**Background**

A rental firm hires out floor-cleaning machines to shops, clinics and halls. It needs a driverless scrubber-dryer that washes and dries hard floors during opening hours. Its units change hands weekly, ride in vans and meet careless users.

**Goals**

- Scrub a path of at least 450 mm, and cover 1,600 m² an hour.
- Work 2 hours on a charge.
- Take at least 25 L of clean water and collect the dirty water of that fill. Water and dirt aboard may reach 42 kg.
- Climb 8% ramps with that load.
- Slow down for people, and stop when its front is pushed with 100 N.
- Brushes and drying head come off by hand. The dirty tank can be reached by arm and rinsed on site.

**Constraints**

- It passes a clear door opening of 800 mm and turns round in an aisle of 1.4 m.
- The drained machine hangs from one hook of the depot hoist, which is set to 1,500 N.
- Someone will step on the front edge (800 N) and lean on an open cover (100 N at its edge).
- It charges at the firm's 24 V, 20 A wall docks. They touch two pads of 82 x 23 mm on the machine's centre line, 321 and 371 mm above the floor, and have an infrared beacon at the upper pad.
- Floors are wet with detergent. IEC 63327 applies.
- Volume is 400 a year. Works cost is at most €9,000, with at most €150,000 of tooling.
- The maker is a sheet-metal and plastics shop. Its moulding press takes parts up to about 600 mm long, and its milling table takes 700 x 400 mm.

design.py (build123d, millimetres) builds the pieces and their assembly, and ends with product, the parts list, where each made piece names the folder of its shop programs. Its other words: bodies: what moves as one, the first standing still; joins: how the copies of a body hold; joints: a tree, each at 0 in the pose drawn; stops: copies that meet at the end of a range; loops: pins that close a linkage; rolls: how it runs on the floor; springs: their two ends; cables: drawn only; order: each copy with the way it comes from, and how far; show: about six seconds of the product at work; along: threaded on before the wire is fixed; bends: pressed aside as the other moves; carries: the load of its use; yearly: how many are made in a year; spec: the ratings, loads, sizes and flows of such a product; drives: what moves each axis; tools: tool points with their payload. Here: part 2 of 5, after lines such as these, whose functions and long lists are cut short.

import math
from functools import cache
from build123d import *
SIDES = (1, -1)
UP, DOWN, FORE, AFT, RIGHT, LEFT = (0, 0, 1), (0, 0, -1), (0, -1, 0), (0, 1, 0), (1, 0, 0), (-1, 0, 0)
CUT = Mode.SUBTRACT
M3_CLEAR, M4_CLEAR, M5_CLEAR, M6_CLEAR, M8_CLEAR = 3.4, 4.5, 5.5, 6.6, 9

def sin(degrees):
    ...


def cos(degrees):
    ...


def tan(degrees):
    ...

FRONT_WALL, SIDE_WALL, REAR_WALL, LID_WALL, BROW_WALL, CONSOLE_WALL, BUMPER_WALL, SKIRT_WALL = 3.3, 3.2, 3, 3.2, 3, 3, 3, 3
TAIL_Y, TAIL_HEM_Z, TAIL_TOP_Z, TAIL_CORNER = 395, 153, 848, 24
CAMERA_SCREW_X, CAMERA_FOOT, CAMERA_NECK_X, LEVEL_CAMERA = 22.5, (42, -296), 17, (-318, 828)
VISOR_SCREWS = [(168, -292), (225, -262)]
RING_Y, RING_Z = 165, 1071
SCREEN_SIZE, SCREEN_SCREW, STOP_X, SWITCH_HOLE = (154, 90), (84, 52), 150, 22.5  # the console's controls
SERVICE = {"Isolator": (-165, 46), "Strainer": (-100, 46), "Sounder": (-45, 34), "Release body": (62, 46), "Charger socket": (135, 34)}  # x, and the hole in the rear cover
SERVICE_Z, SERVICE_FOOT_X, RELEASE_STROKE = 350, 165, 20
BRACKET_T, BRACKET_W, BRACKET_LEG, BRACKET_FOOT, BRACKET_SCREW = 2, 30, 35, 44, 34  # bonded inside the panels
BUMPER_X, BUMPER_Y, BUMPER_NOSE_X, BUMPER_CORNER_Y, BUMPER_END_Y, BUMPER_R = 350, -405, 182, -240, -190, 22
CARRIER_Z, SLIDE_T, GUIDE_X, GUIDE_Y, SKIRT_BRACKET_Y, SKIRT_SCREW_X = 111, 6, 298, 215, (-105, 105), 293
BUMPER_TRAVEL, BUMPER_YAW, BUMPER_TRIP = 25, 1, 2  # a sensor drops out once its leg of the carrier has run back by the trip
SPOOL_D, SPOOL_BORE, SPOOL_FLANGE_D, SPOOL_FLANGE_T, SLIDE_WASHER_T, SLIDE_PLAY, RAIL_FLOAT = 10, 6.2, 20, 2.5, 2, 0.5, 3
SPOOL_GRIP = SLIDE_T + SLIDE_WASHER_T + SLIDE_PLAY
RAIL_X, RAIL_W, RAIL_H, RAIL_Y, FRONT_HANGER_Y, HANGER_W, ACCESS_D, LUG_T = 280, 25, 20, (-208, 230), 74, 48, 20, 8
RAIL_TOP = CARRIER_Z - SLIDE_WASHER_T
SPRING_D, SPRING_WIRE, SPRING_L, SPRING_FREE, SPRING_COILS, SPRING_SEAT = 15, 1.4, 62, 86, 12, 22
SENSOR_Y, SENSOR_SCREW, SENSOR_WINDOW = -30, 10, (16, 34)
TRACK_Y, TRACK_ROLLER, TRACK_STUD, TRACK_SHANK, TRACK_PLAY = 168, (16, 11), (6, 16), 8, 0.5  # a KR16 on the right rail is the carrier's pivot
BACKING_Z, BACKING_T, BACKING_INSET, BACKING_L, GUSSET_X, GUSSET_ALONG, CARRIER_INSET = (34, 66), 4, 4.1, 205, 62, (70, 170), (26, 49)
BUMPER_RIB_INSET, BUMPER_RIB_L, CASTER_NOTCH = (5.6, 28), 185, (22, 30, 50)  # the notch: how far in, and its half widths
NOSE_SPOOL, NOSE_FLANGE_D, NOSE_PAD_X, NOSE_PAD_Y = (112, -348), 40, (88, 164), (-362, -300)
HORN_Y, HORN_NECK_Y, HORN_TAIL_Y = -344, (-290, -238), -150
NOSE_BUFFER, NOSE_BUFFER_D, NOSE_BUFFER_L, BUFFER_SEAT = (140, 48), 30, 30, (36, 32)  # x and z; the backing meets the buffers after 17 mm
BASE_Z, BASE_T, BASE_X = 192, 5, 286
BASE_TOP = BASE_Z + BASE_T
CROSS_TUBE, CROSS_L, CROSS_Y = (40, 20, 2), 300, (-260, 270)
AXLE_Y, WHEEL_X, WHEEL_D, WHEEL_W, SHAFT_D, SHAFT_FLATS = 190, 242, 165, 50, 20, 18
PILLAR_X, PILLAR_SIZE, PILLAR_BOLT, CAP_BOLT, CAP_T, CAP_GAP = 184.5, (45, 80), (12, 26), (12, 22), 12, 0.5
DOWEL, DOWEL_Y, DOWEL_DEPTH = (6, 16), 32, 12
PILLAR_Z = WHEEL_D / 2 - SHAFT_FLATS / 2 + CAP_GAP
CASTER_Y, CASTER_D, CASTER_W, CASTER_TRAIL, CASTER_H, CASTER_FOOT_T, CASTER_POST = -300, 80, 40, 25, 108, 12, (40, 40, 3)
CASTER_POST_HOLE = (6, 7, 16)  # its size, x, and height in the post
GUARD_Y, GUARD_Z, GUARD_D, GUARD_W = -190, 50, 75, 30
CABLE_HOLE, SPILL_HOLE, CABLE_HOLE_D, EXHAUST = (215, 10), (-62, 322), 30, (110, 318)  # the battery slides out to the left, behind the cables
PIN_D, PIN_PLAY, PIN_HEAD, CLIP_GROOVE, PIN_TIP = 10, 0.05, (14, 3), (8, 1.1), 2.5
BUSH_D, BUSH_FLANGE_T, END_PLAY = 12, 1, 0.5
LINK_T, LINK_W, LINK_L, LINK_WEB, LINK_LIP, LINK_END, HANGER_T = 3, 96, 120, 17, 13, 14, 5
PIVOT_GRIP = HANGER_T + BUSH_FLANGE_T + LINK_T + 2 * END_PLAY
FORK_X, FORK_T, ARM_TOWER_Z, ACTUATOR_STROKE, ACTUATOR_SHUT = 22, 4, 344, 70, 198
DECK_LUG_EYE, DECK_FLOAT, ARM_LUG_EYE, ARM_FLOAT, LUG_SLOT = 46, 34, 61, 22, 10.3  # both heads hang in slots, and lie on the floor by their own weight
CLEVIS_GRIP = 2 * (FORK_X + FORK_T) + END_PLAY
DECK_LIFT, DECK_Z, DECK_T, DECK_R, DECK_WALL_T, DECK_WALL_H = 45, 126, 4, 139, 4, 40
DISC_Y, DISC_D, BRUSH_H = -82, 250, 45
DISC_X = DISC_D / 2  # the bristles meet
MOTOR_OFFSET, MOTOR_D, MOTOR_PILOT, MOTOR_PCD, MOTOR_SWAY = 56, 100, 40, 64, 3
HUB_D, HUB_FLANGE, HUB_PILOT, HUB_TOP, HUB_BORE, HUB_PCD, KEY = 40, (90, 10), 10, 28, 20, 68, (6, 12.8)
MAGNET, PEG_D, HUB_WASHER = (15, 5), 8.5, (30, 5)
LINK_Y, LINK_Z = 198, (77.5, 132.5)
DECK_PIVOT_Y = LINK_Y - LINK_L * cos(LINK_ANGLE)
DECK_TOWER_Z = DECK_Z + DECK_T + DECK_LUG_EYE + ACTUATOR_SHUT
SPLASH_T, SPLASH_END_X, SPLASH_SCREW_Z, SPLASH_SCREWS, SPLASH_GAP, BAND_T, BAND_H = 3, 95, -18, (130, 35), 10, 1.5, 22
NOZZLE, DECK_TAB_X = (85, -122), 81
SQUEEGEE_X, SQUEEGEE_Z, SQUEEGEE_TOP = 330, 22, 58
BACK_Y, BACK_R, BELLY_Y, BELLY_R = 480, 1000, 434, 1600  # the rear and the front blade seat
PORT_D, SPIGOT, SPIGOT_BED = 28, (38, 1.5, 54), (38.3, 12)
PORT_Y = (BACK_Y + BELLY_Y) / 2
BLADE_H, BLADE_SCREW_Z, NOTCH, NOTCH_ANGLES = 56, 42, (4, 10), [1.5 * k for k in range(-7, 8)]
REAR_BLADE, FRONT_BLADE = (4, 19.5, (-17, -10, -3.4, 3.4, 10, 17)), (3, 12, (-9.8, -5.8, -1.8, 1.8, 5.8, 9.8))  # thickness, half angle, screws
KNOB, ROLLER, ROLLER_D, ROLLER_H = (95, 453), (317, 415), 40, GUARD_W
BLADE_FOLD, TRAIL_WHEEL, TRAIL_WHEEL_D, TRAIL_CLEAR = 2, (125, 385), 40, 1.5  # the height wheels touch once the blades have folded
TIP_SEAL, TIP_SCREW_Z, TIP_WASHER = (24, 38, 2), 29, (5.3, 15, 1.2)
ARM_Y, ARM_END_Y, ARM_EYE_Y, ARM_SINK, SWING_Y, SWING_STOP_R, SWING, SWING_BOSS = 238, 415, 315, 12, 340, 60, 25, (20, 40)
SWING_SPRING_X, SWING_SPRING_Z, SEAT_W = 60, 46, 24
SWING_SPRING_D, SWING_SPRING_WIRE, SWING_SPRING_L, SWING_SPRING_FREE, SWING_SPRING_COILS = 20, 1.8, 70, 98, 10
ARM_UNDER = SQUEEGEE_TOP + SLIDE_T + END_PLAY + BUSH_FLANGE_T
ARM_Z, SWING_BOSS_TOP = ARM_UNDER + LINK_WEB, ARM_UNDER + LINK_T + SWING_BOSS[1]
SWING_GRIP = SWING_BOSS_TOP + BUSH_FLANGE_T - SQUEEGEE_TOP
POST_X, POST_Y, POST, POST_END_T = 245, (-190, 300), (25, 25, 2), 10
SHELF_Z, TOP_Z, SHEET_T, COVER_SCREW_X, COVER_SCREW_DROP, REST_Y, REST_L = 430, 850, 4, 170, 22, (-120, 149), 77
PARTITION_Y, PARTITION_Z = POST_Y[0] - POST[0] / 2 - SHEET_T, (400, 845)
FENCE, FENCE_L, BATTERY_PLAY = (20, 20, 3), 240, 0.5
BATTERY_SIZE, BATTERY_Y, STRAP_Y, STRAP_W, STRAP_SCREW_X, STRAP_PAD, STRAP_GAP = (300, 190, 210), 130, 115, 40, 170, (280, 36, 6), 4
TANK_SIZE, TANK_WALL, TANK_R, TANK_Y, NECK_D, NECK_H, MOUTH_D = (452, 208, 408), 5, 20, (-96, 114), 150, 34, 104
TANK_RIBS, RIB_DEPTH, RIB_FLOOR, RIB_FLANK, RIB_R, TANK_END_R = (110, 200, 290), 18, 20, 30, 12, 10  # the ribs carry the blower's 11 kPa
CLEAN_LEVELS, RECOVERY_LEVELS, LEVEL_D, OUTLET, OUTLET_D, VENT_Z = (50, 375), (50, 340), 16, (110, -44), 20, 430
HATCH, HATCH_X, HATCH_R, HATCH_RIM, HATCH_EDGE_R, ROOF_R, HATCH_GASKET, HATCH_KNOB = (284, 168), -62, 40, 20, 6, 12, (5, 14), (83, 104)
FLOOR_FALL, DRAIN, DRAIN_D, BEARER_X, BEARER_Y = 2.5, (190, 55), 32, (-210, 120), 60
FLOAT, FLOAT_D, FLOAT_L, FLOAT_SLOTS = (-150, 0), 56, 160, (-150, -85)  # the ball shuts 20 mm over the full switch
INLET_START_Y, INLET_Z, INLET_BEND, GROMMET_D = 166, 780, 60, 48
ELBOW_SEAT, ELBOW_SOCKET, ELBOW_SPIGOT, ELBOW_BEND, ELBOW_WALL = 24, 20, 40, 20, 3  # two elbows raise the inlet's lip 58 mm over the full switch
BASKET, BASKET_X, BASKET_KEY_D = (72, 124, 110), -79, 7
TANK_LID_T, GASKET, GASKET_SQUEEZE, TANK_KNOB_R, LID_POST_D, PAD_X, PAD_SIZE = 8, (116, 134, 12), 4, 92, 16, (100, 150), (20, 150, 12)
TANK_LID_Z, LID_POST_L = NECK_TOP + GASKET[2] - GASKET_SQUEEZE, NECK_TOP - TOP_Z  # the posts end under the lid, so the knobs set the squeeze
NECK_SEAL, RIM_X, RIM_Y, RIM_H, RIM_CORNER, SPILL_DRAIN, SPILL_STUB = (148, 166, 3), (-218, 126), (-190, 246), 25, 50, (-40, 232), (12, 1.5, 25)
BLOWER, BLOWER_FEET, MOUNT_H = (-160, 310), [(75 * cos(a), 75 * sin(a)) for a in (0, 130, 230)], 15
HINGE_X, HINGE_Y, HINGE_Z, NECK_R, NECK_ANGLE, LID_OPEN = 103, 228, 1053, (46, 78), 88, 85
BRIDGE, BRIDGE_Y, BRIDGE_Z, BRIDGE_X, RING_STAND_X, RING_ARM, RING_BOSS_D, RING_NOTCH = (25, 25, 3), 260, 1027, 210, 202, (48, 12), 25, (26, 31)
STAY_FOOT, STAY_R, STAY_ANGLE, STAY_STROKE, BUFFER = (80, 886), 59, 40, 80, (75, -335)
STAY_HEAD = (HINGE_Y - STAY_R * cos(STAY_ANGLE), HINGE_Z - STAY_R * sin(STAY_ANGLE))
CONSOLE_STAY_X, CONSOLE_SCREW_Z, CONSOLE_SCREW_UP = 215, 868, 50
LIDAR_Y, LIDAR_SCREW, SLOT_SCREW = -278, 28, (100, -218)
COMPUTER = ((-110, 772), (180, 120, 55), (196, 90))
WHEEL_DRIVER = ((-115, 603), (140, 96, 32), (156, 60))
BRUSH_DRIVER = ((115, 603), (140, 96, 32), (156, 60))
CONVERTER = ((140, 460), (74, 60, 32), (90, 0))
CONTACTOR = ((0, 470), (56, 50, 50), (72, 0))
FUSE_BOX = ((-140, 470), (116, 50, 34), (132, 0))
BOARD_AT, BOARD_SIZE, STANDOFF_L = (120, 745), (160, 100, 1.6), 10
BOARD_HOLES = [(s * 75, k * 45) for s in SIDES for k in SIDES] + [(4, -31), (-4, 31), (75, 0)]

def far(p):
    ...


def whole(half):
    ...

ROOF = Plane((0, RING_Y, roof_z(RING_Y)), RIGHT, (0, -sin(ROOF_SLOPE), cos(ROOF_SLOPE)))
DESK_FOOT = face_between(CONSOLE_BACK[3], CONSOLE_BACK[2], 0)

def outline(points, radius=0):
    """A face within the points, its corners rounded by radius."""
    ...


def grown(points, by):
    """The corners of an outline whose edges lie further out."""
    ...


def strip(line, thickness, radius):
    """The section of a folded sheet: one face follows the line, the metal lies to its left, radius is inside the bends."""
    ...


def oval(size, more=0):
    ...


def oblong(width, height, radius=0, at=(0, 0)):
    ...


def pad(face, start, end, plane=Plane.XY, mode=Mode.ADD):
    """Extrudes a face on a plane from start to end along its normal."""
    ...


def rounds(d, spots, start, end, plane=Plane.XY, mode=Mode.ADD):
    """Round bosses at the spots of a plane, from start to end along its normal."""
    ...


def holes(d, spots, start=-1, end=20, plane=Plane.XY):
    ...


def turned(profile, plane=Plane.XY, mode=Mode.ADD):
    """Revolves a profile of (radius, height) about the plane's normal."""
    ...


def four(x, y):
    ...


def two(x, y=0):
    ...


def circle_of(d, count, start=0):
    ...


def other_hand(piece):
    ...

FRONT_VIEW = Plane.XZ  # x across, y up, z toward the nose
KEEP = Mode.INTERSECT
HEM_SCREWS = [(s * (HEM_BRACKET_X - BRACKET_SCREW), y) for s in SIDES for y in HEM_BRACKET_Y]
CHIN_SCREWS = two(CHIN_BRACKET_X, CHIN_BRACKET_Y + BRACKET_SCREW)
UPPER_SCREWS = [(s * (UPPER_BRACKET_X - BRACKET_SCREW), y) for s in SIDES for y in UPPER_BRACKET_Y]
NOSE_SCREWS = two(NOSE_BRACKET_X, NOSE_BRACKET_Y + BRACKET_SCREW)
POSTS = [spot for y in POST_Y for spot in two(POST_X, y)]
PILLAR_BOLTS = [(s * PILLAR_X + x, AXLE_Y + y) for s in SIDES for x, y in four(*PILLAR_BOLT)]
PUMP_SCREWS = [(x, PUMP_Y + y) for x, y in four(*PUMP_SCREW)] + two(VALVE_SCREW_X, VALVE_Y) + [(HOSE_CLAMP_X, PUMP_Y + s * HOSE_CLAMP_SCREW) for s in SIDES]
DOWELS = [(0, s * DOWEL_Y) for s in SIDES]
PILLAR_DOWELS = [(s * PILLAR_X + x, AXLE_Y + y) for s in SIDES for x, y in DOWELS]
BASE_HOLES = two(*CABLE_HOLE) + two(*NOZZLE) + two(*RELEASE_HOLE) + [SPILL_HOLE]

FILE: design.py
@cache
def make_base_plate():
    with BuildPart() as part:
        pad(outline(whole([(62, -342), (255, -243), (BASE_X, -205), (BASE_X, 325), (268, 350)]), 8), 0, BASE_T)
        holes(MOTOR_D + 16, two(DISC_X + MOTOR_OFFSET, DISC_Y + MOTOR_SWAY))
        pad(oblong(2 * FORK_X, 84, 3, (0, DISC_Y + 18)), -1, 10, mode=CUT)  # the deck comes up with its actuator on it
        pad(oblong(2 * FORK_X, 56, 3, (0, ARM_EYE_Y)), -1, 10, mode=CUT)
        holes(CABLE_HOLE_D, BASE_HOLES)
        holes(GROMMET_D, [EXHAUST])
        holes(DOWEL[0] + 0.1, PILLAR_DOWELS)
        holes(M8_CLEAR, POSTS + PILLAR_BOLTS)
        holes(4, HEM_SCREWS + CHIN_SCREWS + PUMP_SCREWS)
        holes(5, two(STRAP_SCREW_X, STRAP_Y))
    return part.part


def box_tube(size, length):
    width, height, wall = size
    with BuildPart() as part:
        pad(oblong(width, height, 2 * wall), 0, length)
        pad(oblong(width - 2 * wall, height - 2 * wall, wall), 0, length, mode=CUT)
    return part.part


@cache
def make_cross_tube():
    return box_tube(CROSS_TUBE, CROSS_L)


CASTER_POST_L = BASE_Z - CASTER_H - CASTER_FOOT_T


@cache
def make_caster_post():
    with BuildPart() as part:
        add(box_tube(CASTER_POST, CASTER_POST_L))
        holes(CASTER_POST_HOLE[0], [CASTER_POST_HOLE[1:]], 0, CASTER_POST[1], FRONT_VIEW)
    return part.part


@cache
def make_caster_foot():
    with BuildPart() as part:
        pad(oblong(48, 48, 5), 0, CASTER_FOOT_T)
        holes(12, [(0, 0)])
    return part.part


@cache
def make_link_hanger():
    pivots = [(0, z - BASE_Z) for z in LINK_Z] + [(ARM_Y - LINK_Y, ARM_Z - BASE_Z)]
    with BuildPart() as part:
        face = outline([(-30, 0), (-16, -130), (56, -130), (56, -70), (50, -25), (50, 0)])
        pad(face.fillet_2d(10, face.vertices().filter_by(lambda v: v.Y < -1)), 0, HANGER_T)
        holes(PIN_D, pivots)
    return part.part


def tower(eye):
    with BuildPart() as part:
        face = outline(whole([(35, 0), (14, eye + 14)]))
        pad(face.fillet_2d(11, face.vertices().group_by(Axis.Y)[-1]), 0, FORK_T)
        holes(PIN_D, [(0, eye)])
    return part.part


@cache
def make_deck_tower():
    return tower(DECK_TOWER_Z - BASE_TOP)


@cache
def make_actuator_tower():
    return tower(ARM_TOWER_Z - BASE_TOP)


@cache
def make_rail_hanger():
    """Drill and reamer reach the upper link's pivots through the hole of the rear pair."""
    with BuildPart() as part:
        pad(oblong(HANGER_W, BASE_Z - RAIL_TOP + RAIL_H, 0, (0, (RAIL_TOP - RAIL_H - BASE_Z) / 2)), 0, LUG_T)
        holes(ACCESS_D, [(0, LINK_Z[1] - BASE_Z)])
    return part.part


NOSE_PAD_Z, BUFFER_SEAT_Y = RAIL_TOP - SLIDE_T, HORN_Y - SLIDE_T


@cache
def make_nose_horn():
    """Reaches down and forward from the base, in side view; it carries the bumper's nose and takes its buffer's force."""
    foot, (front, rear) = NOSE_BUFFER[1] - BUFFER_SEAT[1] / 2, HORN_NECK_Y
    with BuildPart() as part:
        face = outline([(HORN_Y, foot), (HORN_Y + 26, foot), (rear, 96), (rear, BASE_Z - 40), (HORN_TAIL_Y, BASE_Z - 12), (HORN_TAIL_Y, BASE_Z), (front, BASE_Z), (front, NOSE_PAD_Z), (HORN_Y, NOSE_PAD_Z)])
        pad(face.fillet_2d(8, face.vertices().filter_by(lambda v: front - 1 < v.X < rear + 1 and v.Y < BASE_Z - 1)), 0, LUG_T)
    return part.part


@cache
def make_nose_pad():
    """The carrier's nose slides on it; the window's sides end the carrier's yaw."""
    (inner, outer), (front, rear) = NOSE_PAD_X, NOSE_PAD_Y
    sway = (TRACK_Y - NOSE_SPOOL[1]) * sin(BUMPER_YAW)
    with BuildPart() as part:
        pad(outline([(inner, front), (outer, front), (outer, rear), (inner, rear)], 8), 0, SLIDE_T)
        pad(oblong(SPOOL_D + 2 * sway + 0.1, SPOOL_D + BUMPER_TRAVEL + 2, 4, (NOSE_SPOOL[0], NOSE_SPOOL[1] + BUMPER_TRAVEL / 2)), -1, 10, mode=CUT)
    return part.part


@cache
def make_buffer_seat():
    with BuildPart() as part:
        pad(oblong(*BUFFER_SEAT, 3), 0, SLIDE_T)
        holes(8, [(0, 0)])
    return part.part


@cache
def make_guard_lug():
    with BuildPart() as part:
        face = outline([(-16, RAIL_TOP - GUARD_Z), (-16, -14), (16, -14), (16, RAIL_TOP - GUARD_Z)])
        pad(face.fillet_2d(12, face.vertices().group_by(Axis.Y)[0]), 0, LUG_T)
        holes(8, [(0, 0)])
    return part.part


RAIL_MID = RAIL_X + RAIL_W / 2


def rail():
    """Carries the bumper; its front end seats a spring."""
    with BuildPart() as part:
        pad(oblong(RAIL_W, RAIL_H), -RAIL_Y[1], -RAIL_Y[0], Plane.XZ)
        holes(6, [(GUIDE_X - RAIL_MID, GUIDE_Y)], -RAIL_H, RAIL_H)
        holes(SPRING_D + 1, [(0, 0)], -RAIL_Y[0] - SPRING_SEAT, -RAIL_Y[0], Plane.XZ)
        holes(4, [(SENSOR_Y + s * SENSOR_SCREW, 0) for s in SIDES], -RAIL_W, RAIL_W, Plane.YZ)
    return part.part


@cache
def make_right_rail():
    with BuildPart() as part:
        add(rail())
        holes(TRACK_STUD[0], [(GUIDE_X - RAIL_MID, TRACK_Y)], -RAIL_H, RAIL_H)  # reamed H7 for the plain shank of a KR16, and tapped M6 under this
    return part.part


@cache
def make_left_rail():
    return other_hand(rail())


@cache
def make_fence():
    leg, _, wall = FENCE
    with BuildPart() as part:
        pad(outline([(0, 0), (leg, 0), (leg, wall), (wall, wall), (wall, leg), (0, leg)]), -FENCE_L / 2, FENCE_L / 2, Plane.YZ)
    return part.part


PILLAR_H, PILLAR_TAP = BASE_Z - PILLAR_Z, {8: (18, 22), 6: (15, 18)}  # thread and hole depth


def blind(d, spots, depths, plane):
    """Tapped blind holes under the plane: the thread, and the drill's core beyond it."""
    holes(d, spots, -depths[0], 1, plane)
    holes(d - {5: 0.8, 6: 1, 8: 1.2}[d], spots, -depths[1], 0, plane)


@cache
def make_axle_pillar():
    """Takes the hub motor's flatted shaft in a groove."""
    with BuildPart() as part:
        pad(oblong(*PILLAR_SIZE), 0, PILLAR_H)
        pad(oblong(60, SHAFT_D + 0.1), 0, SHAFT_FLATS - CAP_GAP, mode=CUT)
        blind(8, four(*PILLAR_BOLT), PILLAR_TAP[8], Plane.XY.offset(PILLAR_H))
        holes(DOWEL[0], DOWELS, PILLAR_H - DOWEL_DEPTH, PILLAR_H)
        holes(DOWEL[0] - 0.2, DOWELS, PILLAR_H - DOWEL_DEPTH - 1, PILLAR_H)
        blind(6, four(*CAP_BOLT), PILLAR_TAP[6], Plane((0, 0, 0), RIGHT, DOWN))
    return part.part


@cache
def make_axle_cap():
    with BuildPart() as part:
        pad(oblong(PILLAR_SIZE[0], 64, 5), 0, CAP_T)
        holes(M6_CLEAR, four(*CAP_BOLT))
    return part.part


@cache
def make_battery_strap():
    x, height = BATTERY_SIZE[0] / 2 + BRACKET_T + BATTERY_PLAY, BATTERY_SIZE[2] + STRAP_GAP
    line = [(-x - 30, 0), (-x + BRACKET_T, 0), (-x + BRACKET_T, height)]
    with BuildPart() as part:
        pad(strip([*line, *map(far, line[::-1])], BRACKET_T, BRACKET_T), -STRAP_W / 2, STRAP_W / 2, Plane.XZ)
        holes(M5_CLEAR, two(STRAP_SCREW_X), -1, 5)
    return part.part


@cache
def make_battery_pad():
    with BuildPart() as part:
        pad(oblong(*STRAP_PAD[:2], 3), 0, STRAP_PAD[2])
    return part.part


# ---- Bumper carrier: slides and yaws about one track roller, against a spring on each leg. A push from ahead sends both legs back, a push on a flank one of them.

SPRING_Z = RAIL_TOP - RAIL_H / 2
STRIKER_Y = RAIL_Y[0] + SPRING_SEAT - SPRING_L
GUIDES, NOSE_SPOOLS = two(GUIDE_X, GUIDE_Y), two(*NOSE_SPOOL)
SKIRT_SCREWS = [(s * SKIRT_SCREW_X, y) for s in SIDES for y in SKIRT_BRACKET_Y]
SENSOR_X = RAIL_X + RAIL_W


@cache
def make_bumper_carrier():
    outer, inner = [(172, -381), (326, -230), (326, RAIL_Y[1])], [(284, RAIL_Y[1]), (284, -212), (170, -326), (80, -326), (54, -352)]
    with BuildPart() as part:
        pad(outline([*map(far, inner), *inner[::-1], *outer[::-1], *map(far, outer)], 8), 0, SLIDE_T)
        for x, y in GUIDES:  # their sides stay clear of the spools
            pad(Pos(x, y - BUMPER_TRAVEL / 2) * Rot(0, 0, 90) * oval((SPOOL_D + BUMPER_TRAVEL, SPOOL_D + RAIL_FLOAT)), -1, 10, mode=CUT)
        pad(Pos(GUIDE_X, TRACK_Y - BUMPER_TRAVEL / 2) * Rot(0, 0, 90) * oval((TRACK_ROLLER[0] + BUMPER_TRAVEL + 4, TRACK_ROLLER[0] + TRACK_PLAY)), -1, 10, mode=CUT)
        for spot in two(SENSOR_X + 7, SENSOR_Y - BUMPER_TRIP - SENSOR_WINDOW[1] / 2):  # lies over the sensor from the trip to the end of the travel
            pad(oblong(*SENSOR_WINDOW, 3, spot), -1, 10, mode=CUT)
        holes(4, SKIRT_SCREWS)
        holes(6, NOSE_SPOOLS)
    return part.part


BUMPER_SLANT = math.degrees(math.atan2(BUMPER_CORNER_Y - BUMPER_Y, BUMPER_X - BUMPER_NOSE_X))


def on_slant(distance):
    """A point on the bumper's outline, so far behind the right corner of its nose."""
    return BUMPER_NOSE_X + distance * cos(BUMPER_SLANT), BUMPER_Y + distance * sin(BUMPER_SLANT)


def behind_shell(inset, length):
    """A line from left to right inside the bumper's outline, which runs on for a length behind each corner."""
    plan = grown(whole([on_slant(0), on_slant(length), (BUMPER_X, 0)]), -inset)
    return [*plan[-2:], *plan[:2]]


@cache
def make_bumper_backing():
    """Takes a knock behind the shell's lower wall."""
    with BuildPart() as part:
        pad(strip(behind_shell(BACKING_INSET, BACKING_L), BACKING_T, BUMPER_R - BACKING_INSET), *BACKING_Z)
    return part.part


@cache
def make_bumper_rib():
    """Lies on the backing, and carries a knock across to the buffers."""
    front, rear = BUMPER_RIB_INSET
    inset, narrow, wide = CASTER_NOTCH
    with BuildPart() as part:
        pad(strip(behind_shell(front, BUMPER_RIB_L), rear - front, 6), 0, SLIDE_T)
        pad(outline(whole([(narrow, BUMPER_Y + inset), (wide, BUMPER_Y + rear), (wide, BUMPER_Y + 2 * rear)])), -1, 10, mode=CUT)
    return part.part


@cache
def make_bumper_gusset():
    """Hangs the rib from the carrier."""
    foot = BACKING_Z[1] + SLIDE_T
    with BuildPart() as part:
        pad(outline([(BUMPER_RIB_INSET[0] + 4, foot), (BUMPER_RIB_INSET[1], foot), (CARRIER_INSET[1], CARRIER_Z), (CARRIER_INSET[0], CARRIER_Z)]), -SLIDE_T / 2, SLIDE_T / 2)
    return part.part


def spring_seat(width, drop, d, spots=((0, 0),)):
    """Is welded under a plate that lies drop above the spring's axis; a screw's head in it is the spring's peg."""
    with BuildPart() as part:
        face = outline(whole([(width / 2, -SEAT_W / 2), (width / 2, drop)]))
        pad(face.fillet_2d(6, face.vertices().group_by(Axis.Y)[0]), 0, SLIDE_T)
        holes(d, spots)
    return part.part


@cache
def make_striker():
    return spring_seat(SEAT_W - 4, CARRIER_Z - SPRING_Z, 5)


def spool(flange_d):
    with BuildPart() as part:
        r, top = (SPOOL_D - PIN_PLAY) / 2, SPOOL_GRIP + SPOOL_FLANGE_T
        turned([(0, 0), (r - 0.3, 0), (r, 0.3), (r, SPOOL_GRIP), (flange_d / 2, SPOOL_GRIP), (flange_d / 2, top), (0, top)])
        holes(SPOOL_BORE, [(0, 0)])
    return part.part


@cache
def make_guide_spool():
    return spool(SPOOL_FLANGE_D)


@cache
def make_nose_spool():
    """Hangs under the carrier, through a nose pad's window, and holds the nose down."""
    return spool(NOSE_FLANGE_D)


def coil(d, wire, length):
    with BuildPart() as part:
        rounds(d, [(0, 0)], 0, length)
        holes(d - 2 * wire, [(0, 0)], 0, length)
    return part.part


@cache
def make_return_spring():
    return coil(SPRING_D, SPRING_WIRE, SPRING_L)


# ---- Pivots

def pin_profile(grip):
    """Radius and height of a headed pin, from its tip up to the top of its head."""
    r, groove = (PIN_D - PIN_PLAY) / 2, -grip - CLIP_GROOVE[1]
    tip = groove - PIN_TIP
    return [(r - 0.6, tip), (r, tip + 0.6), (r, groove), (CLIP_GROOVE[0] / 2, groove), (CLIP_GROOVE[0] / 2, -grip), (r, -grip), (r, 0), (PIN_HEAD[0] / 2, 0), (PIN_HEAD[0] / 2, PIN_HEAD[1])]


def headed_pin(grip):
    profile = pin_profile(grip)
    with BuildPart() as part:
        turned([(0, profile[0][1]), *profile, (0, PIN_HEAD[1])])
    return part.part


@cache
def make_pivot_pin():
    return headed_pin(PIVOT_GRIP)


@cache
def make_clevis_pin():
    return headed_pin(CLEVIS_GRIP)


@cache
def make_swing_pin():
    return headed_pin(SWING_GRIP)


def channel(length, web):
    """A folded link from a pivot at the origin along +y; web is the height of its back."""
    way = math.copysign(1, web)
    line = [(LINK_W / 2, -way * LINK_LIP), (LINK_W / 2, web), (-LINK_W / 2, web), (-LINK_W / 2, -way * LINK_LIP)]
    side = outline([(-LINK_END, web * 2), (-LINK_END, -way * LINK_LIP), (length, -way * LINK_LIP), (length, web * 2)], 8)
    with BuildPart() as part:
        pad(strip(line[::int(way)], LINK_T, LINK_T), -length, LINK_END, Plane.XZ)
        pad(side, -LINK_W, LINK_W, Plane.YZ, KEEP)
        holes(BUSH_D, [(0, 0)], -LINK_W, LINK_W, Plane.YZ)
    return part.part


@cache
def make_deck_link():
    with BuildPart() as part:
        add(channel(LINK_L + LINK_END, LINK_WEB))
        holes(BUSH_D, [(LINK_L, 0)], -LINK_W, LINK_W, Plane.YZ)
    return part.part


def actuator_lug(eye, travel):
    """Hangs on the rod's pin at the top of a slot; once the head is on the floor, the pin runs on down it."""
    top = eye + (PIN_D - PIN_PLAY - LUG_SLOT) / 2
    with BuildPart() as part:
        face = outline(whole([(20, 0), (12, eye + 13)]))
        pad(face.fillet_2d(9, face.vertices().group_by(Axis.Y)[-1]), 0, FORK_T)
        pad(Pos(0, top - travel / 2) * Rot(0, 0, 90) * oval((LUG_SLOT + travel, LUG_SLOT)), 0, FORK_T, mode=CUT)
    return part.part


@cache
def make_deck_lug():
    return actuator_lug(DECK_LUG_EYE, DECK_FLOAT)


@cache
def make_arm_lug():
    return actuator_lug(ARM_LUG_EYE, ARM_FLOAT)


# ---- Brush deck: welded stainless; the origin lies under the plate, between the discs

def deck_corners(r):
    """The right half of the deck's outline, r from the disc's centre, from front to rear."""
    flat = r * tan(22.5)
    return [(DISC_X + flat, -r), (DISC_X + r, -flat), (DISC_X + r, flat), (DISC_X + flat, r)]


MOTOR_BOLTS = [(s * DISC_X + x, y) for s in SIDES for x, y in circle_of(MOTOR_PCD, 4, 45)]


@cache
def make_deck_plate():
    with BuildPart() as part:
        pad(outline(whole(deck_corners(DECK_R)), 2 * DECK_WALL_T), 0, DECK_T)
        holes(MOTOR_PILOT + 0.4, two(DISC_X))
        holes(M6_CLEAR, MOTOR_BOLTS)
        holes(10, two(NOZZLE[0], NOZZLE[1] - DISC_Y))
    return part.part


def splash_holes(d):
    """The screws of both splash skirts."""
    for s in SIDES:
        holes(d, two(SPLASH_SCREWS[0], SPLASH_SCREW_Z), DECK_R - 10, DECK_R + 10, Plane((0, 0, 0), (s, 0, 0), (0, -s, 0)))
        holes(d, two(SPLASH_SCREWS[1], SPLASH_SCREW_Z), DISC_X + DECK_R - 10, DISC_X + DECK_R + 10, Plane((0, 0, 0), (0, s, 0), (s, 0, 0)))


@cache
def make_deck_wall():
    half = [*deck_corners(DECK_R)[:2], (DISC_X + DECK_R, 0)]
    with BuildPart() as part:
        pad(strip([*map(far, half[::-1]), *half], DECK_WALL_T, DECK_WALL_T), -DECK_WALL_H, 0)
        splash_holes(4)
    return part.part


def splash_line(r):
    return [(SPLASH_END_X, -r), *deck_corners(r), (SPLASH_END_X, r)]


@cache
def make_splash_skirt():
    with BuildPart() as part:
        pad(strip(splash_line(DECK_R + SPLASH_T), SPLASH_T, 2 * DECK_WALL_T), DECK_LIFT + SPLASH_GAP - DECK_Z, SPLASH_SCREW_Z + BAND_H / 2)
        splash_holes(M4_CLEAR)
    return part.part


@cache
def make_splash_band():
    with BuildPart() as part:
        pad(strip(splash_line(DECK_R + SPLASH_T + BAND_T), BAND_T, 2 * DECK_WALL_T + SPLASH_T), SPLASH_SCREW_Z - BAND_H / 2, SPLASH_SCREW_Z + BAND_H / 2)
        splash_holes(M4_CLEAR)
    return part.part

@cache
def make_deck_rib():
    """Stiffens the deck and carries its ends of the links."""
    pivot, pivots_z = DECK_PIVOT_Y - DISC_Y, [z + DECK_LIFT / 2 - DECK_Z for z in LINK_Z]
    with BuildPart() as part:
        face = outline([(-50, DECK_T), (DECK_R, DECK_T), (DECK_R, pivots_z[0] - 14), (pivot + 14, pivots_z[0] - 14), (pivot + 14, pivots_z[1] + 14), (110, pivots_z[1] + 14), (-50, 16)])
        pad(face.fillet_2d(10, face.vertices().filter_by(lambda v: v.X > pivot)), 0, HANGER_T)
        holes(PIN_D, [(pivot, z) for z in pivots_z])
    return part.part


@cache
def make_deck_eye():
    """A lifting eye on the deck's front wall."""
    with BuildPart() as part:
        pad(oblong(24, 46, 4, (0, -11)), 0, DECK_WALL_T)
        holes(8, [(0, 0)])
    return part.part


HUB_PINS, HUB_MAGNETS = circle_of(HUB_PCD, 3, 0), circle_of(HUB_PCD, 3, 60)
HUB_PROFILE = [(HUB_D / 2 - 2, -HUB_PILOT), (HUB_D / 2, 2 - HUB_PILOT), (HUB_D / 2, 0), (HUB_FLANGE[0] / 2, 0), (HUB_FLANGE[0] / 2, HUB_FLANGE[1]),
               (HUB_D / 2, HUB_FLANGE[1]), (HUB_D / 2, HUB_TOP - 1), (HUB_D / 2 - 1, HUB_TOP)]


@cache
def make_brush_hub():
    """Keyed to the motor."""
    with BuildPart() as part:
        turned([(HUB_BORE / 2, -HUB_PILOT), *HUB_PROFILE, (HUB_BORE / 2, HUB_TOP)])
        pad(oblong(KEY[1], KEY[0], 0, (KEY[1] / 2, 0)), -HUB_PILOT, HUB_TOP, mode=CUT)  # DIN 6885 keyway
        holes(5, HUB_PINS, 0, HUB_FLANGE[1])
        holes(MAGNET[0] + 0.1, HUB_MAGNETS, 0, MAGNET[1])
    return part.part


@cache
def make_hub_washer():
    """Holds the hub against the shaft's shoulder."""
    with BuildPart() as part:
        rounds(HUB_WASHER[0], [(0, 0)], 0, HUB_WASHER[1])
        holes(M8_CLEAR, [(0, 0)])
    return part.part


# ---- Squeegee; its pieces are drawn about the centre of the rear blade's arc

ARC_Y = BACK_Y - BACK_R
BELLY_CENTRE = BELLY_Y - BELLY_R - ARC_Y


def radial(angle, r, centre=0):
    """An upright plane on an arc, z pointing to the tail."""
    return Plane((r * sin(angle), centre + r * cos(angle), 0), (-cos(angle), sin(angle), 0), (sin(angle), cos(angle), 0))


def crescent(inset, half_length, radius):
    with BuildSketch() as sketch:
        Circle(BACK_R - inset)
        with Locations((0, BELLY_CENTRE)):
            Circle(BELLY_R + inset, mode=CUT)
        with Locations((0, BACK_R)):
            Rectangle(2 * half_length, 400, mode=KEEP)
        fillet(sketch.vertices(), radius)
    return sketch.face()


TOP_TAPS, TOP_TAP, BLADE_TAP = two(KNOB[0], KNOB[1] - ARC_Y) + two(ROLLER[0], ROLLER[1] - ARC_Y), (17, 20), (12.5, 15)
REAR_SCREW_AT = [radial(a, BACK_R) for a in REAR_BLADE[2]]
FRONT_SCREW_AT = [Plane(p.origin, -p.x_dir, -p.z_dir) for p in (radial(a, BELLY_R, BELLY_CENTRE) for a in FRONT_BLADE[2])]
TIP_Y = (BELLY_CENTRE + math.sqrt(BELLY_R ** 2 - SQUEEGEE_X ** 2) + math.sqrt(BACK_R ** 2 - (SQUEEGEE_X + TIP_SEAL[2]) ** 2)) / 2  # midway between the blades
TIP_SEATS = [Plane((s * SQUEEGEE_X, TIP_Y, 0), (0, s, 0), (s, 0, 0)) for s in SIDES]


@cache
def make_squeegee_body():
    """Its underside roofs the low suction chamber between the blades."""
    with BuildPart() as part:
        pad(crescent(0, SQUEEGEE_X, 4), SQUEEGEE_Z, SQUEEGEE_TOP)
        holes(PORT_D, [(0, PORT_Y - ARC_Y)], SQUEEGEE_Z, SQUEEGEE_TOP)
        holes(SPIGOT_BED[0], [(0, PORT_Y - ARC_Y)], SQUEEGEE_TOP - SPIGOT_BED[1], SQUEEGEE_TOP)
        blind(8, TOP_TAPS, TOP_TAP, Plane.XY.offset(SQUEEGEE_TOP))
        for seat in REAR_SCREW_AT + FRONT_SCREW_AT:
            blind(5, [(0, BLADE_SCREW_Z)], BLADE_TAP, seat)
        for seat in TIP_SEATS:
            blind(5, [(0, TIP_SCREW_Z)], BLADE_TAP, seat)
    return part.part


def arc_strip(radius, thickness, low, high, blade):
    """A strip rolled round the origin, symmetric about +y, with the blade's screw holes."""
    with BuildPart() as part:
        section = radial(blade[1], radius)
        revolve(Face(Wire.make_polygon([section.from_local_coords((0, z, out)) for z, out in ((low, 0), (low, thickness), (high, thickness), (high, 0))])), Axis.Z, 2 * blade[1])
        for angle in blade[2]:
            holes(M5_CLEAR, [(0, BLADE_SCREW_Z)], -1, thickness + 1, radial(angle, radius))
    return part.part


BAND_Z = (BLADE_SCREW_Z - BAND_H / 2, BLADE_SCREW_Z + BAND_H / 2)


@cache
def make_rear_blade():
    return arc_strip(BACK_R, REAR_BLADE[0], 0, BLADE_H, REAR_BLADE)


@cache
def make_rear_band():
    return arc_strip(BACK_R + REAR_BLADE[0], BAND_T, *BAND_Z, REAR_BLADE)


@cache
def make_front_blade():
    with BuildPart() as part:
        add(arc_strip(BELLY_R - FRONT_BLADE[0], FRONT_BLADE[0], 0, BLADE_H, FRONT_BLADE))
        for angle in NOTCH_ANGLES:
            pad(oblong(NOTCH[0], 2 * NOTCH[1]), -6, 1, radial(angle, BELLY_R), CUT)
    return part.part


@cache
def make_front_band():
    return arc_strip(BELLY_R - FRONT_BLADE[0] - BAND_T, BAND_T, *BAND_Z, FRONT_BLADE)


@cache
def make_tip_seal():
    """A limp flap that shuts an end of the suction chamber."""
    with BuildPart() as part:
        pad(oblong(*TIP_SEAL[:2], 0, (0, BLADE_FOLD + TIP_SEAL[1] / 2)), 0, TIP_SEAL[2])
        holes(M5_CLEAR, [(0, TIP_SCREW_Z)])
    return part.part


@cache
def make_hose_spigot():
    with BuildPart() as part:
        rounds(SPIGOT[0], [(0, 0)], 0, SPIGOT[2])  # for a 38 mm hose cuff
        holes(SPIGOT[0] - 2 * SPIGOT[1], [(0, 0)], 0, SPIGOT[2])
    return part.part


@cache
def make_swing_yoke():
    """Swings about the origin on two height wheels."""
    wheel_x, wheel_y, knob = TRAIL_WHEEL[0], TRAIL_WHEEL[1] - SWING_Y, KNOB[1] - SWING_Y
    plan = whole([(SWING_SPRING_X + 14, -16), (wheel_x + 15, wheel_y - 12), (wheel_x + 15, wheel_y + 14), (KNOB[0] + 20, knob + 16)])
    with BuildPart() as part:
        pad(outline(plan, 6), 0, SLIDE_T)
        for x, y, width in ((-KNOB[0], knob, M8_CLEAR), (0, PORT_Y - SWING_Y, SPIGOT[0] + 12), (KNOB[0], knob, M8_CLEAR)):
            pad(Pos(x, y + 20) * Rot(0, 0, 90) * oval((40 + width, width)), -1, 10, mode=CUT)
        holes(M8_CLEAR, two(wheel_x, wheel_y))
        holes(PIN_D, [(0, 0)])
        with BuildSketch():
            SlotArc(Edge.make_three_point_arc(*((SWING_STOP_R * sin(a), SWING_STOP_R * cos(a)) for a in (0.2 - SWING, 0, SWING - 0.2))), SPOOL_D + SLIDE_PLAY)
        extrude(amount=SLIDE_T, mode=CUT)
    return part.part


@cache
def make_yoke_seat():
    return spring_seat(SEAT_W, SQUEEGEE_TOP - SWING_SPRING_Z, 8)


@cache
def make_arm_seat():
    return spring_seat(2 * SWING_SPRING_X + SEAT_W, ARM_UNDER - SWING_SPRING_Z, 8, two(SWING_SPRING_X))


@cache
def make_swing_spring():
    return coil(SWING_SPRING_D, SWING_SPRING_WIRE, SWING_SPRING_L)


@cache
def make_swing_boss():
    """Holds the upper bush of the squeegee's pivot."""
    with BuildPart() as part:
        rounds(SWING_BOSS[0], [(0, 0)], 0, SWING_BOSS[1])
        holes(BUSH_D, [(0, 0)], 0, SWING_BOSS[1])
    return part.part


SWING_STOP = (0, SWING_Y + SWING_STOP_R)


@cache
def make_squeegee_arm():
    with BuildPart() as part:
        add(channel(ARM_END_Y - ARM_Y, -LINK_WEB))
        holes(BUSH_D, [(0, SWING_Y - ARM_Y)], -LINK_WEB - 1, 0)
        holes(6.2, [(0, SWING_STOP[1] - ARM_Y)], -LINK_WEB - 1, 0)
    return part.part


# ---- Upper frame

POST_L = TOP_Z - SHEET_T - BASE_TOP - 2 * POST_END_T
SHELF_X = POST_X - POST[0] / 2
FLANGE_X, FLANGE_Y = 200, TAIL_Y - REAR_WALL
HATCH_KNOBS = [(HATCH_X + x, y) for x, y in four(*HATCH_KNOB)]
TANK_KNOBS = [(-s * TANK_KNOB_R * cos(45), TANK_Y[0] + s * TANK_KNOB_R * sin(45)) for s in SIDES] + [(x, TANK_Y[1] + y) for x, y in HATCH_KNOBS]
BLOWER_SPOTS = [(BLOWER[0] + x, BLOWER[1] + y) for x, y in BLOWER_FEET]
LIDAR_SCREWS = [(x, LIDAR_Y + y) for x, y in four(LIDAR_SCREW, LIDAR_SCREW)]
HARNESS_HOLE, BLOWER_HOLE, HARNESS_HOLE_D, EXHAUST_HOLE = (160, 330), (-40, 300), 40, (EXHAUST[0], 332)
FLOOR_PORTS = [(x, middle + y) for (x, y), middle in zip((OUTLET, DRAIN), TANK_Y)]
UNITS = {"Computer": COMPUTER, "Wheel driver": WHEEL_DRIVER, "Brush driver": BRUSH_DRIVER, "Converter": CONVERTER, "Contactor": CONTACTOR, "Fuse box": FUSE_BOX}
UNIT_SCREWS = [(at[0] + x, at[1] + z) for at, _, pitch in UNITS.values() for x, z in four(pitch[0] / 2, pitch[1] / 2)]
BOARD_SCREWS = [(BOARD_AT[0] + x, BOARD_AT[1] + z) for x, z in BOARD_HOLES]


@cache
def make_post():
    return box_tube(POST, POST_L)


@cache
def make_panel_rest():
    """Stops a side panel and the rear cover's edge when someone leans on them."""
    return box_tube(POST, REST_L)


@cache
def make_post_end():
    with BuildPart() as part:
        pad(oblong(POST[0], POST[1], 2 * POST[2]), 0, POST_END_T)
        holes(8, [(0, 0)])
    return part.part


def cover_flange():
    """Turns the rear edge of a shelf down, for the rear cover's screws; the shelf's top is at z = 0."""
    pad(strip([(FLANGE_Y, -36), (FLANGE_Y, 0), (FLANGE_Y - 20, 0)], SHEET_T, SHEET_T), -FLANGE_X, FLANGE_X, Plane.YZ)
    holes(4, two(COVER_SCREW_X, -COVER_SCREW_DROP), -TAIL_Y, -FLANGE_Y + 5, Plane.XZ)


@cache
def make_tank_shelf():
    line = [(-SHELF_X, 32), (-SHELF_X, -SHEET_T), (SHELF_X, -SHEET_T), (SHELF_X, 32)]
    foot = SERVICE_Z - SHELF_Z - 30
    with BuildPart() as part:
        pad(strip(line, SHEET_T, SHEET_T), 2 * SHEET_T - FLANGE_Y + 4, -PARTITION_Y - SHEET_T, Plane.XZ)
        cover_flange()
        pad(outline([(-FLANGE_X, -28), (-FLANGE_X, foot), (SERVICE_FOOT_X, foot), (SERVICE_FOOT_X, -28)], 6), -FLANGE_Y, SHEET_T - FLANGE_Y, Plane.XZ)  # what is served by hand stays on the frame
        holes(SWITCH_HOLE, [(x, SERVICE_Z - SHELF_Z) for x, _ in SERVICE.values()], -TAIL_Y, 5 - FLANGE_Y, Plane.XZ)
        holes(52, FLOOR_PORTS, -5, 1)
        holes(56, [EXHAUST_HOLE], -5, 1)
        holes(HARNESS_HOLE_D, [BLOWER_HOLE], -5, 1)
        holes(4, BLOWER_SPOTS, -5, 1)
    return part.part


@cache
def make_partition():
    """Keeps the electrics apart from the tanks."""
    with BuildPart() as part:
        pad(oblong(2 * POST_X + POST[0] - 8, PARTITION_Z[1] - PARTITION_Z[0], 5, (0, sum(PARTITION_Z) / 2)), 0, SHEET_T)
        holes(4, UNIT_SCREWS)
        holes(4.2, BOARD_SCREWS)
    return part.part


def hatch(more=0):
    """The plan of the recovery tank's neck, about that tank's middle."""
    return oblong(HATCH[0] + 2 * more, HATCH[1] + 2 * more, HATCH_R + more, (HATCH_X, 0))


@cache
def make_top_plate():
    with BuildPart() as part:
        pad(outline(whole([(150, -314), (258, -256), (258, 345), (215, FLANGE_Y - 2 * SHEET_T - 4)]), 6), -SHEET_T, 0)
        cover_flange()
        holes(NECK_D + 3, [(0, TANK_Y[0])], -5, 1)
        pad(Pos(0, TANK_Y[1]) * hatch(1.5), -5, 1, mode=CUT)
        holes(56, [BLOWER], -5, 1)
        holes(HARNESS_HOLE_D, [HARNESS_HOLE], -5, 1)
        holes(M8_CLEAR, POSTS, -5, 1)
        holes(4, UPPER_SCREWS + NOSE_SCREWS + two(*SLOT_SCREW) + two(*CAMERA_FOOT), -5, 1)
        holes(4.2, [(s * x, y) for s in SIDES for x, y in VISOR_SCREWS], -5, 1)
        holes(M3_CLEAR, LIDAR_SCREWS, -5, 1)
        holes(20, [(0, LIDAR_Y)], -5, 1)
        holes(SPILL_STUB[0] - 2 * SPILL_STUB[1], [SPILL_DRAIN], -5, 1)
    return part.part


@cache
def make_spill_rim():
    """Two of these make a tray of the top plate round both mouths."""
    x, y = ((high - low) / 2 for low, high in (RIM_X, RIM_Y))
    with BuildPart() as part:
        pad(strip([(SHEET_T - x, -y), (x - RIM_CORNER, -y), (x, RIM_CORNER - y), (x, y)], SHEET_T, SHEET_T), 0, RIM_H)
    return part.part


@cache
def make_spill_stub():
    with BuildPart() as part:
        rounds(SPILL_STUB[0], [(0, 0)], 0, SPILL_STUB[2])  # for a 12 mm hose
        holes(SPILL_STUB[0] - 2 * SPILL_STUB[1], [(0, 0)], 0, SPILL_STUB[2])
    return part.part


@cache
def make_neck_seal():
    with BuildPart() as part:
        rounds(NECK_SEAL[1], [(0, 0)], 0, NECK_SEAL[2])
        holes(NECK_SEAL[0], [(0, 0)])
    return part.part


@cache
def make_hatch_seal():
    bore, outside, thickness = NECK_SEAL
    with BuildPart() as part:
        pad(hatch((outside - NECK_D) / 2), 0, thickness)
        pad(hatch((bore - NECK_D) / 2), 0, thickness, mode=CUT)
    return part.part


def floor_z(x):
    """The underside of the recovery tank, over the shelf."""
    return (TANK_SIZE[0] / 2 - x) * tan(FLOOR_FALL)


@cache
def make_tank_bearer():
    """Stands on edge under the recovery tank's falling floor."""
    with BuildPart() as part:
        pad(outline([*((x, 0) for x in BEARER_X), *((x, floor_z(x)) for x in BEARER_X[::-1])]), -SHEET_T / 2, SHEET_T / 2)
    return part.part


@cache
def make_console_stay():
    knee = DESK_FOOT.offset(-CONSOLE_WALL)
    y = TAIL_Y - CONSOLE_WALL
    z = knee.origin.Z + (y - knee.origin.Y) * knee.y_dir.Z / knee.y_dir.Y
    tip = knee.from_local_coords((0, CONSOLE_SCREW_UP + 14, 0))
    with BuildPart() as part:
        pad(strip([(y - 45, TOP_Z), (y, TOP_Z), (y, z), (tip.Y, tip.Z)], SHEET_T, SHEET_T + 1), -12, 12, Plane.YZ)
        holes(4, [(0, CONSOLE_SCREW_Z)], -TAIL_Y, 5 - y, Plane.XZ)
        holes(4, [(0, CONSOLE_SCREW_UP)], -8, 0, DESK_FOOT)
    return part.part


@cache
def make_lid_post():
    with BuildPart() as part:
        rounds(LID_POST_D, [(0, 0)], 0, LID_POST_L)
        holes(8, [(0, 0)], 0, LID_POST_L)
    return part.part


# ---- Tanks: rotomoulded

TANK_FLOOR = Plane((0, 0, floor_z(0)), (cos(FLOOR_FALL), 0, -sin(FLOOR_FALL)), (sin(FLOOR_FALL), 0, cos(FLOOR_FALL)))


def ribbed_section(wall, bottom=0, roof_r=TANK_R):
    """A tank from the side, with the grooves that run across its two large faces."""
    y, mouth = TANK_SIZE[1] / 2, RIB_FLOOR / 2 + RIB_DEPTH * tan(RIB_FLANK)
    groove = [(0, -mouth), (RIB_DEPTH, -RIB_FLOOR / 2), (RIB_DEPTH, RIB_FLOOR / 2), (0, mouth)]
    side = [(y, bottom, TANK_R - wall), *((y - deep, z + up, RIB_R + wall if deep else RIB_R - wall) for z in TANK_RIBS for deep, up in groove), (y, TANK_SIZE[2], roof_r - wall)]
    corners = grown([p[:2] for p in whole(side)], -wall)
    face = outline(corners)
    for corner, (_, _, r) in zip(corners, whole(side)):
        face = face.fillet_2d(r, [face.vertices().sort_by_distance(corner)[0]])
    return face


def clean_form(wall):
    """The clean tank's outside, or with a wall the room in it."""
    (width, _, height), neck = TANK_SIZE, NECK_D / 2 - wall
    with BuildPart() as part:
        pad(ribbed_section(wall), wall - width / 2, width / 2 - wall, Plane.YZ)
        fillet(part.faces().filter_by(Axis.X).edges(), TANK_END_R - wall)
        root, rim = (neck, height - wall), (neck, height + NECK_H - wall)
        face = outline([(0, height - 20), (neck + 8 + wall, height - 20), (neck + 8 + wall, root[1]), root, rim, (0, rim[1])])
        for corner, r in ((root, 6 + wall), (rim, 8 - wall)):
            face = face.fillet_2d(r, [face.vertices().sort_by_distance(corner)[0]])
        revolve(Plane.XZ * face, Axis.Z)
    return part.part


def recovery_form(wall):
    """The recovery tank's outside, or with a wall the room in it. Its floor falls to the drain, and its hatch passes an arm and the rinse gun."""
    width, roof = TANK_SIZE[0], TANK_SIZE[2] - wall
    with BuildPart() as part:
        pad(ribbed_section(wall, -2 * TANK_R, ROOF_R), wall - width / 2, width / 2 - wall, Plane.YZ)
        split(bisect_by=TANK_FLOOR.offset(wall), keep=Keep.TOP)
        fillet(part.faces().sort_by(Axis.Z)[0].edges().sort_by(SortBy.LENGTH)[-2:], TANK_R - wall)
        fillet(part.faces().filter_by(Axis.X).edges(), TANK_END_R - wall)
        pad(hatch(-wall), roof, roof + NECK_H)
        fillet(part.faces().filter_by(Axis.Z).sort_by(Axis.Z)[-2].inner_wires()[0].edges(), HATCH_EDGE_R + wall)
        fillet(part.edges().group_by(Axis.Z)[-1], HATCH_EDGE_R - wall)
    return part.part


def tank(form, mouth, ports, notches=(), floor=Plane.XY):
    """Its mouth is cut square to its floor."""
    top = Plane((0, 0, TANK_SIZE[2] + NECK_H), floor.x_dir, floor.z_dir)
    with BuildPart() as part:
        add(form(0))
        add(form(TANK_WALL), mode=CUT)
        pad(mouth, -3 * TANK_WALL, TANK_WALL, top, CUT)
        holes(BASKET_KEY_D + 2, notches, -3 * TANK_WALL, TANK_WALL, top)
        for d, at, way in ports:
            holes(d, [(0, 0)], -TANK_WALL - 2, 1, Plane(at, z_dir=way))
    return part.part


LEVEL_PORTS = [[(LEVEL_D, (TANK_SIZE[0] / 2, 0, z), RIGHT) for z in levels] for levels in (CLEAN_LEVELS, RECOVERY_LEVELS)]
DRAIN_PORT = (DRAIN_D, (*DRAIN, floor_z(DRAIN[0])), tuple(-TANK_FLOOR.z_dir))
CLEAN_PORTS = [*LEVEL_PORTS[0], (OUTLET_D, (*OUTLET, 0), DOWN), (4, (0, -NECK_D / 2, VENT_Z), FORE)]  # the vent opens into the tray
RECOVERY_PORTS = [*LEVEL_PORTS[1], (GROMMET_D, (0, TANK_SIZE[1] / 2, INLET_Z - SHELF_Z), AFT), DRAIN_PORT]
BASKET_KEY = [(BASKET_X, HATCH_RIM - HATCH[1] / 2)]  # the basket goes in only with its window to the inlet


def clean_mouth():
    return Face(Wire.make_circle(MOUTH_D / 2))


@cache
def make_clean_tank():
    return tank(clean_form, clean_mouth(), CLEAN_PORTS)


@cache
def make_recovery_tank():
    """Its origin lies in its floor."""
    solid = tank(recovery_form, hatch(-HATCH_RIM), RECOVERY_PORTS, BASKET_KEY, TANK_FLOOR)
    with BuildPart() as part:
        add(TANK_FLOOR.to_local_coords(solid))
    return part.part


@cache
def make_hatch_lid():
    """Carries the float valve, whose cage comes out with it."""
    with BuildPart() as part:
        with BuildSketch() as sketch:
            add(hatch())
            with Locations(*((HATCH_X + x, 0) for x, _ in two(HATCH_KNOB[0]))):
                SlotCenterToCenter(2 * HATCH_KNOB[1], 32, rotation=90)
            fillet(sketch.vertices().filter_by(lambda v: abs(abs(v.Y) - HATCH[1] / 2) < 0.1 and abs(v.X - HATCH_X) < HATCH[0] / 2 - HATCH_R - 1), 2.5)
        extrude(amount=TANK_LID_T)
        holes(M8_CLEAR, HATCH_KNOBS)
        holes(FLOAT_D, [FLOAT])
    return part.part


@cache
def make_hatch_gasket():
    with BuildPart() as part:
        pad(hatch(-HATCH_GASKET[0]), 0, GASKET[2])
        pad(hatch(-HATCH_GASKET[1]), 0, GASKET[2], mode=CUT)
    return part.part


@cache
def make_tank_lid():
    with BuildPart() as part:
        with BuildSketch() as sketch:
            Circle(NECK_D / 2)
            SlotCenterToCenter(2 * TANK_KNOB_R, 40)
            fillet(sketch.vertices().filter_by(lambda v: abs(math.hypot(v.X, v.Y) - NECK_D / 2) < 0.1), 10)
        extrude(amount=TANK_LID_T)
        holes(M8_CLEAR, two(TANK_KNOB_R))
    return part.part


@cache
def make_tank_gasket():
    with BuildPart() as part:
        rounds(GASKET[1], [(0, 0)], 0, GASKET[2])
        holes(GASKET[0], [(0, 0)])
    return part.part


@cache
def make_tank_pad():
    with BuildPart() as part:
        pad(oblong(*PAD_SIZE[:2], 3), 0, PAD_SIZE[2])
    return part.part


INLET_DROP, INLET_RUN = 80, PORT_Y - INLET_BEND - INLET_START_Y
RISER_Y, SPOUT_Z = INLET_START_Y - ELBOW_SEAT, INLET_Z + ELBOW_SPIGOT + ELBOW_SEAT


@cache
def make_inlet_pipe():
    with BuildPart() as part:
        with BuildLine(Plane.YZ) as path:
            FilletPolyline((0, 0), (INLET_RUN + INLET_BEND, 0), (INLET_RUN + INLET_BEND, -INLET_BEND - INLET_DROP), radius=INLET_BEND)
        with BuildSketch(Plane.XZ):
            Circle(SPIGOT[0] / 2)
            Circle(SPIGOT[0] / 2 - SPIGOT[1], mode=CUT)
        sweep(path=path.line)
    return part.part


# ---- Lid hinge: goosenecks on two stands, which with two more carry the lifting ring

LID_BAR_T, LID_BAR_REACH, LID_BAR_CROSS, LID_RIB_REACH, LID_RIB_TIP = 6, 143, 60, 105, 12
BAR = ROOF.offset(-LID_WALL - LID_BAR_T)
STAND_X = HINGE_X + BUSH_FLANGE_T + END_PLAY


@cache
def make_lid_bar():
    """A frame under the lid's roof, which takes the hinge's moment forward to the crown; its cross member ties the free gooseneck to the one with the stay."""
    with BuildPart() as part:
        pad(outline(whole([(HINGE_X + 20, 19), (HINGE_X + 20, -21), (HINGE_X + 8, -LID_RIB_REACH - 3), (HINGE_X - 15, -LID_BAR_REACH)]), 6), 0, LID_BAR_T)
        pad(outline(whole([(HINGE_X - 20, 50), (HINGE_X - 20, LID_BAR_CROSS - LID_BAR_REACH)]), 15), -1, 10, mode=CUT)
    return part.part


@cache
def make_gooseneck():
    def under_bar(along, drop=0):
        p = BAR.from_local_coords((0, along, -drop))
        return p.Y - HINGE_Y, p.Z - HINGE_Z

    middle, width = sum(NECK_R) / 2, NECK_R[1] - NECK_R[0]
    with BuildPart() as part:
        with BuildSketch():
            SlotArc(Edge.make_circle(middle, start_angle=150, end_angle=180 + NECK_ANGLE), width)
            add(Rot(0, 0, NECK_ANGLE) * outline([(0, -12), (0, 12), (-middle, width / 2 - 0.5), (-middle, 0.5 - width / 2)]))
            Circle(13)
            add(outline([under_bar(-LID_RIB_REACH), under_bar(-LID_RIB_REACH, LID_RIB_TIP), under_bar(0, width), under_bar(0)]))
            add(outline([under_bar(-60), under_bar(90), (0, 80), (-120, 80)]), mode=CUT)
        extrude(amount=LINK_T)
        holes(BUSH_D, [(0, 0)])
        holes(6.2, [(STAY_HEAD[0] - HINGE_Y, STAY_HEAD[1] - HINGE_Z)])
    return part.part


@cache
def make_hinge_stand():
    height, step, front = HINGE_Z - TOP_Z, BRIDGE_Z - TOP_Z, BRIDGE_Y - BRIDGE[0] / 2 - HINGE_Y
    with BuildPart() as part:
        face = outline([(-16, 0), (80, 0), (front + BRIDGE[0], step), (front, step), (front, height + 12), (-12, height + 12)])
        pad(face.fillet_2d(10, face.vertices().group_by(Axis.Y)[-1]), 0, HANGER_T)
        pad(oblong(SHEET_T + 1, 2 * RIM_H + 1, 0, (RIM_Y[1] - SHEET_T / 2 - HINGE_Y, 0)), 0, HANGER_T, mode=CUT)  # straddles the spill rim
        holes(PIN_D, [(0, height)])
    return part.part


@cache
def make_ring_stand():
    """Leads the ring's load down beside a rear post."""
    with BuildPart() as part:
        pad(outline([(-40, 0), (65, 0), (BRIDGE[0] / 2, BRIDGE_Z - TOP_Z), (-BRIDGE[0] / 2, BRIDGE_Z - TOP_Z)]), 0, HANGER_T)
    return part.part


@cache
def make_ring_bridge():
    """Thicker in the wall than the posts, since the ring's arm twists it by its top face alone."""
    return box_tube(BRIDGE, 2 * BRIDGE_X)


RING_ARM_Z = BRIDGE_Z + BRIDGE[1]
RING_BOSS_L = RING_Z - RING_ARM_Z


@cache
def make_ring_arm():
    with BuildPart() as part:
        pad(outline(whole([(RING_ARM[0] / 2, -22), (RING_ARM[0] / 2, BRIDGE_Y + BRIDGE[0] / 2 - RING_Y)]), 8), 0, RING_ARM[1])
        holes(RING_BOSS_D + 0.1, [(0, 0)])
    return part.part


@cache
def make_ring_boss():
    with BuildPart() as part:
        rounds(RING_BOSS_D, [(0, 0)], 0, RING_BOSS_L)
        holes(10, [(0, 0)])
    return part.part


@cache
def make_stay_lug():
    height = STAY_FOOT[1] - TOP_Z
    with BuildPart() as part:
        face = outline(whole([(20, 0), (10, height + 11)]))
        pad(face.fillet_2d(7, face.vertices().group_by(Axis.Y)[-1]), 0, LINK_T)
        holes(6.2, [(0, height)])
    return part.part


@cache
def make_control_board():
    """Microcontroller, CAN, two actuator bridges and six switched outputs."""
    with BuildPart() as part:
        pad(oblong(*BOARD_SIZE[:2]), 0, BOARD_SIZE[2])
        holes(3.2, BOARD_HOLES)
    return part.part


# ---- Standard parts

HEADS = {"ISO4762": {3: (5.5, 3), 4: (7, 4), 5: (8.5, 5), 6: (10, 6), 8: (13, 8)}, "ISO7380": {3: (5.7, 1.65), 4: (7.6, 2.2), 5: (9.5, 2.75), 6: (10.5, 3.3), 8: (14, 4.4)}}


def hexagon(across_flats):
    return outline(circle_of(across_flats / cos(30), 6))


@cache
def screw(standard, d, length):
    across, high = HEADS[standard][d]
    r, lead = across / 2, min(0.12 * d, 0.6)
    head = [(r, 0.9 * high), (0.9 * r, high)] if standard == "ISO4762" else [(r, 0.15 * high), (0.9 * r, 0.4 * high), (0.41 * r, high)]
    with BuildPart() as part:
        turned([(0, -length), (d / 2 - lead, -length), (d / 2, lead - length), (d / 2, 0), (r, 0), *head, (0, high)])
        pad(hexagon(d * (0.78 if standard == "ISO4762" else 0.55)), 0.45 * high, high, mode=CUT)
    return part.part


@cache
def make_tapping_screw():
    with BuildPart() as part:
        turned([(0, -13), (0.35, -13), (1.75, -10.2), (1.75, 0), (3.3, 0), (3.3, 1.7), (2.25, 2.9), (0, 2.9)])
    return part.part
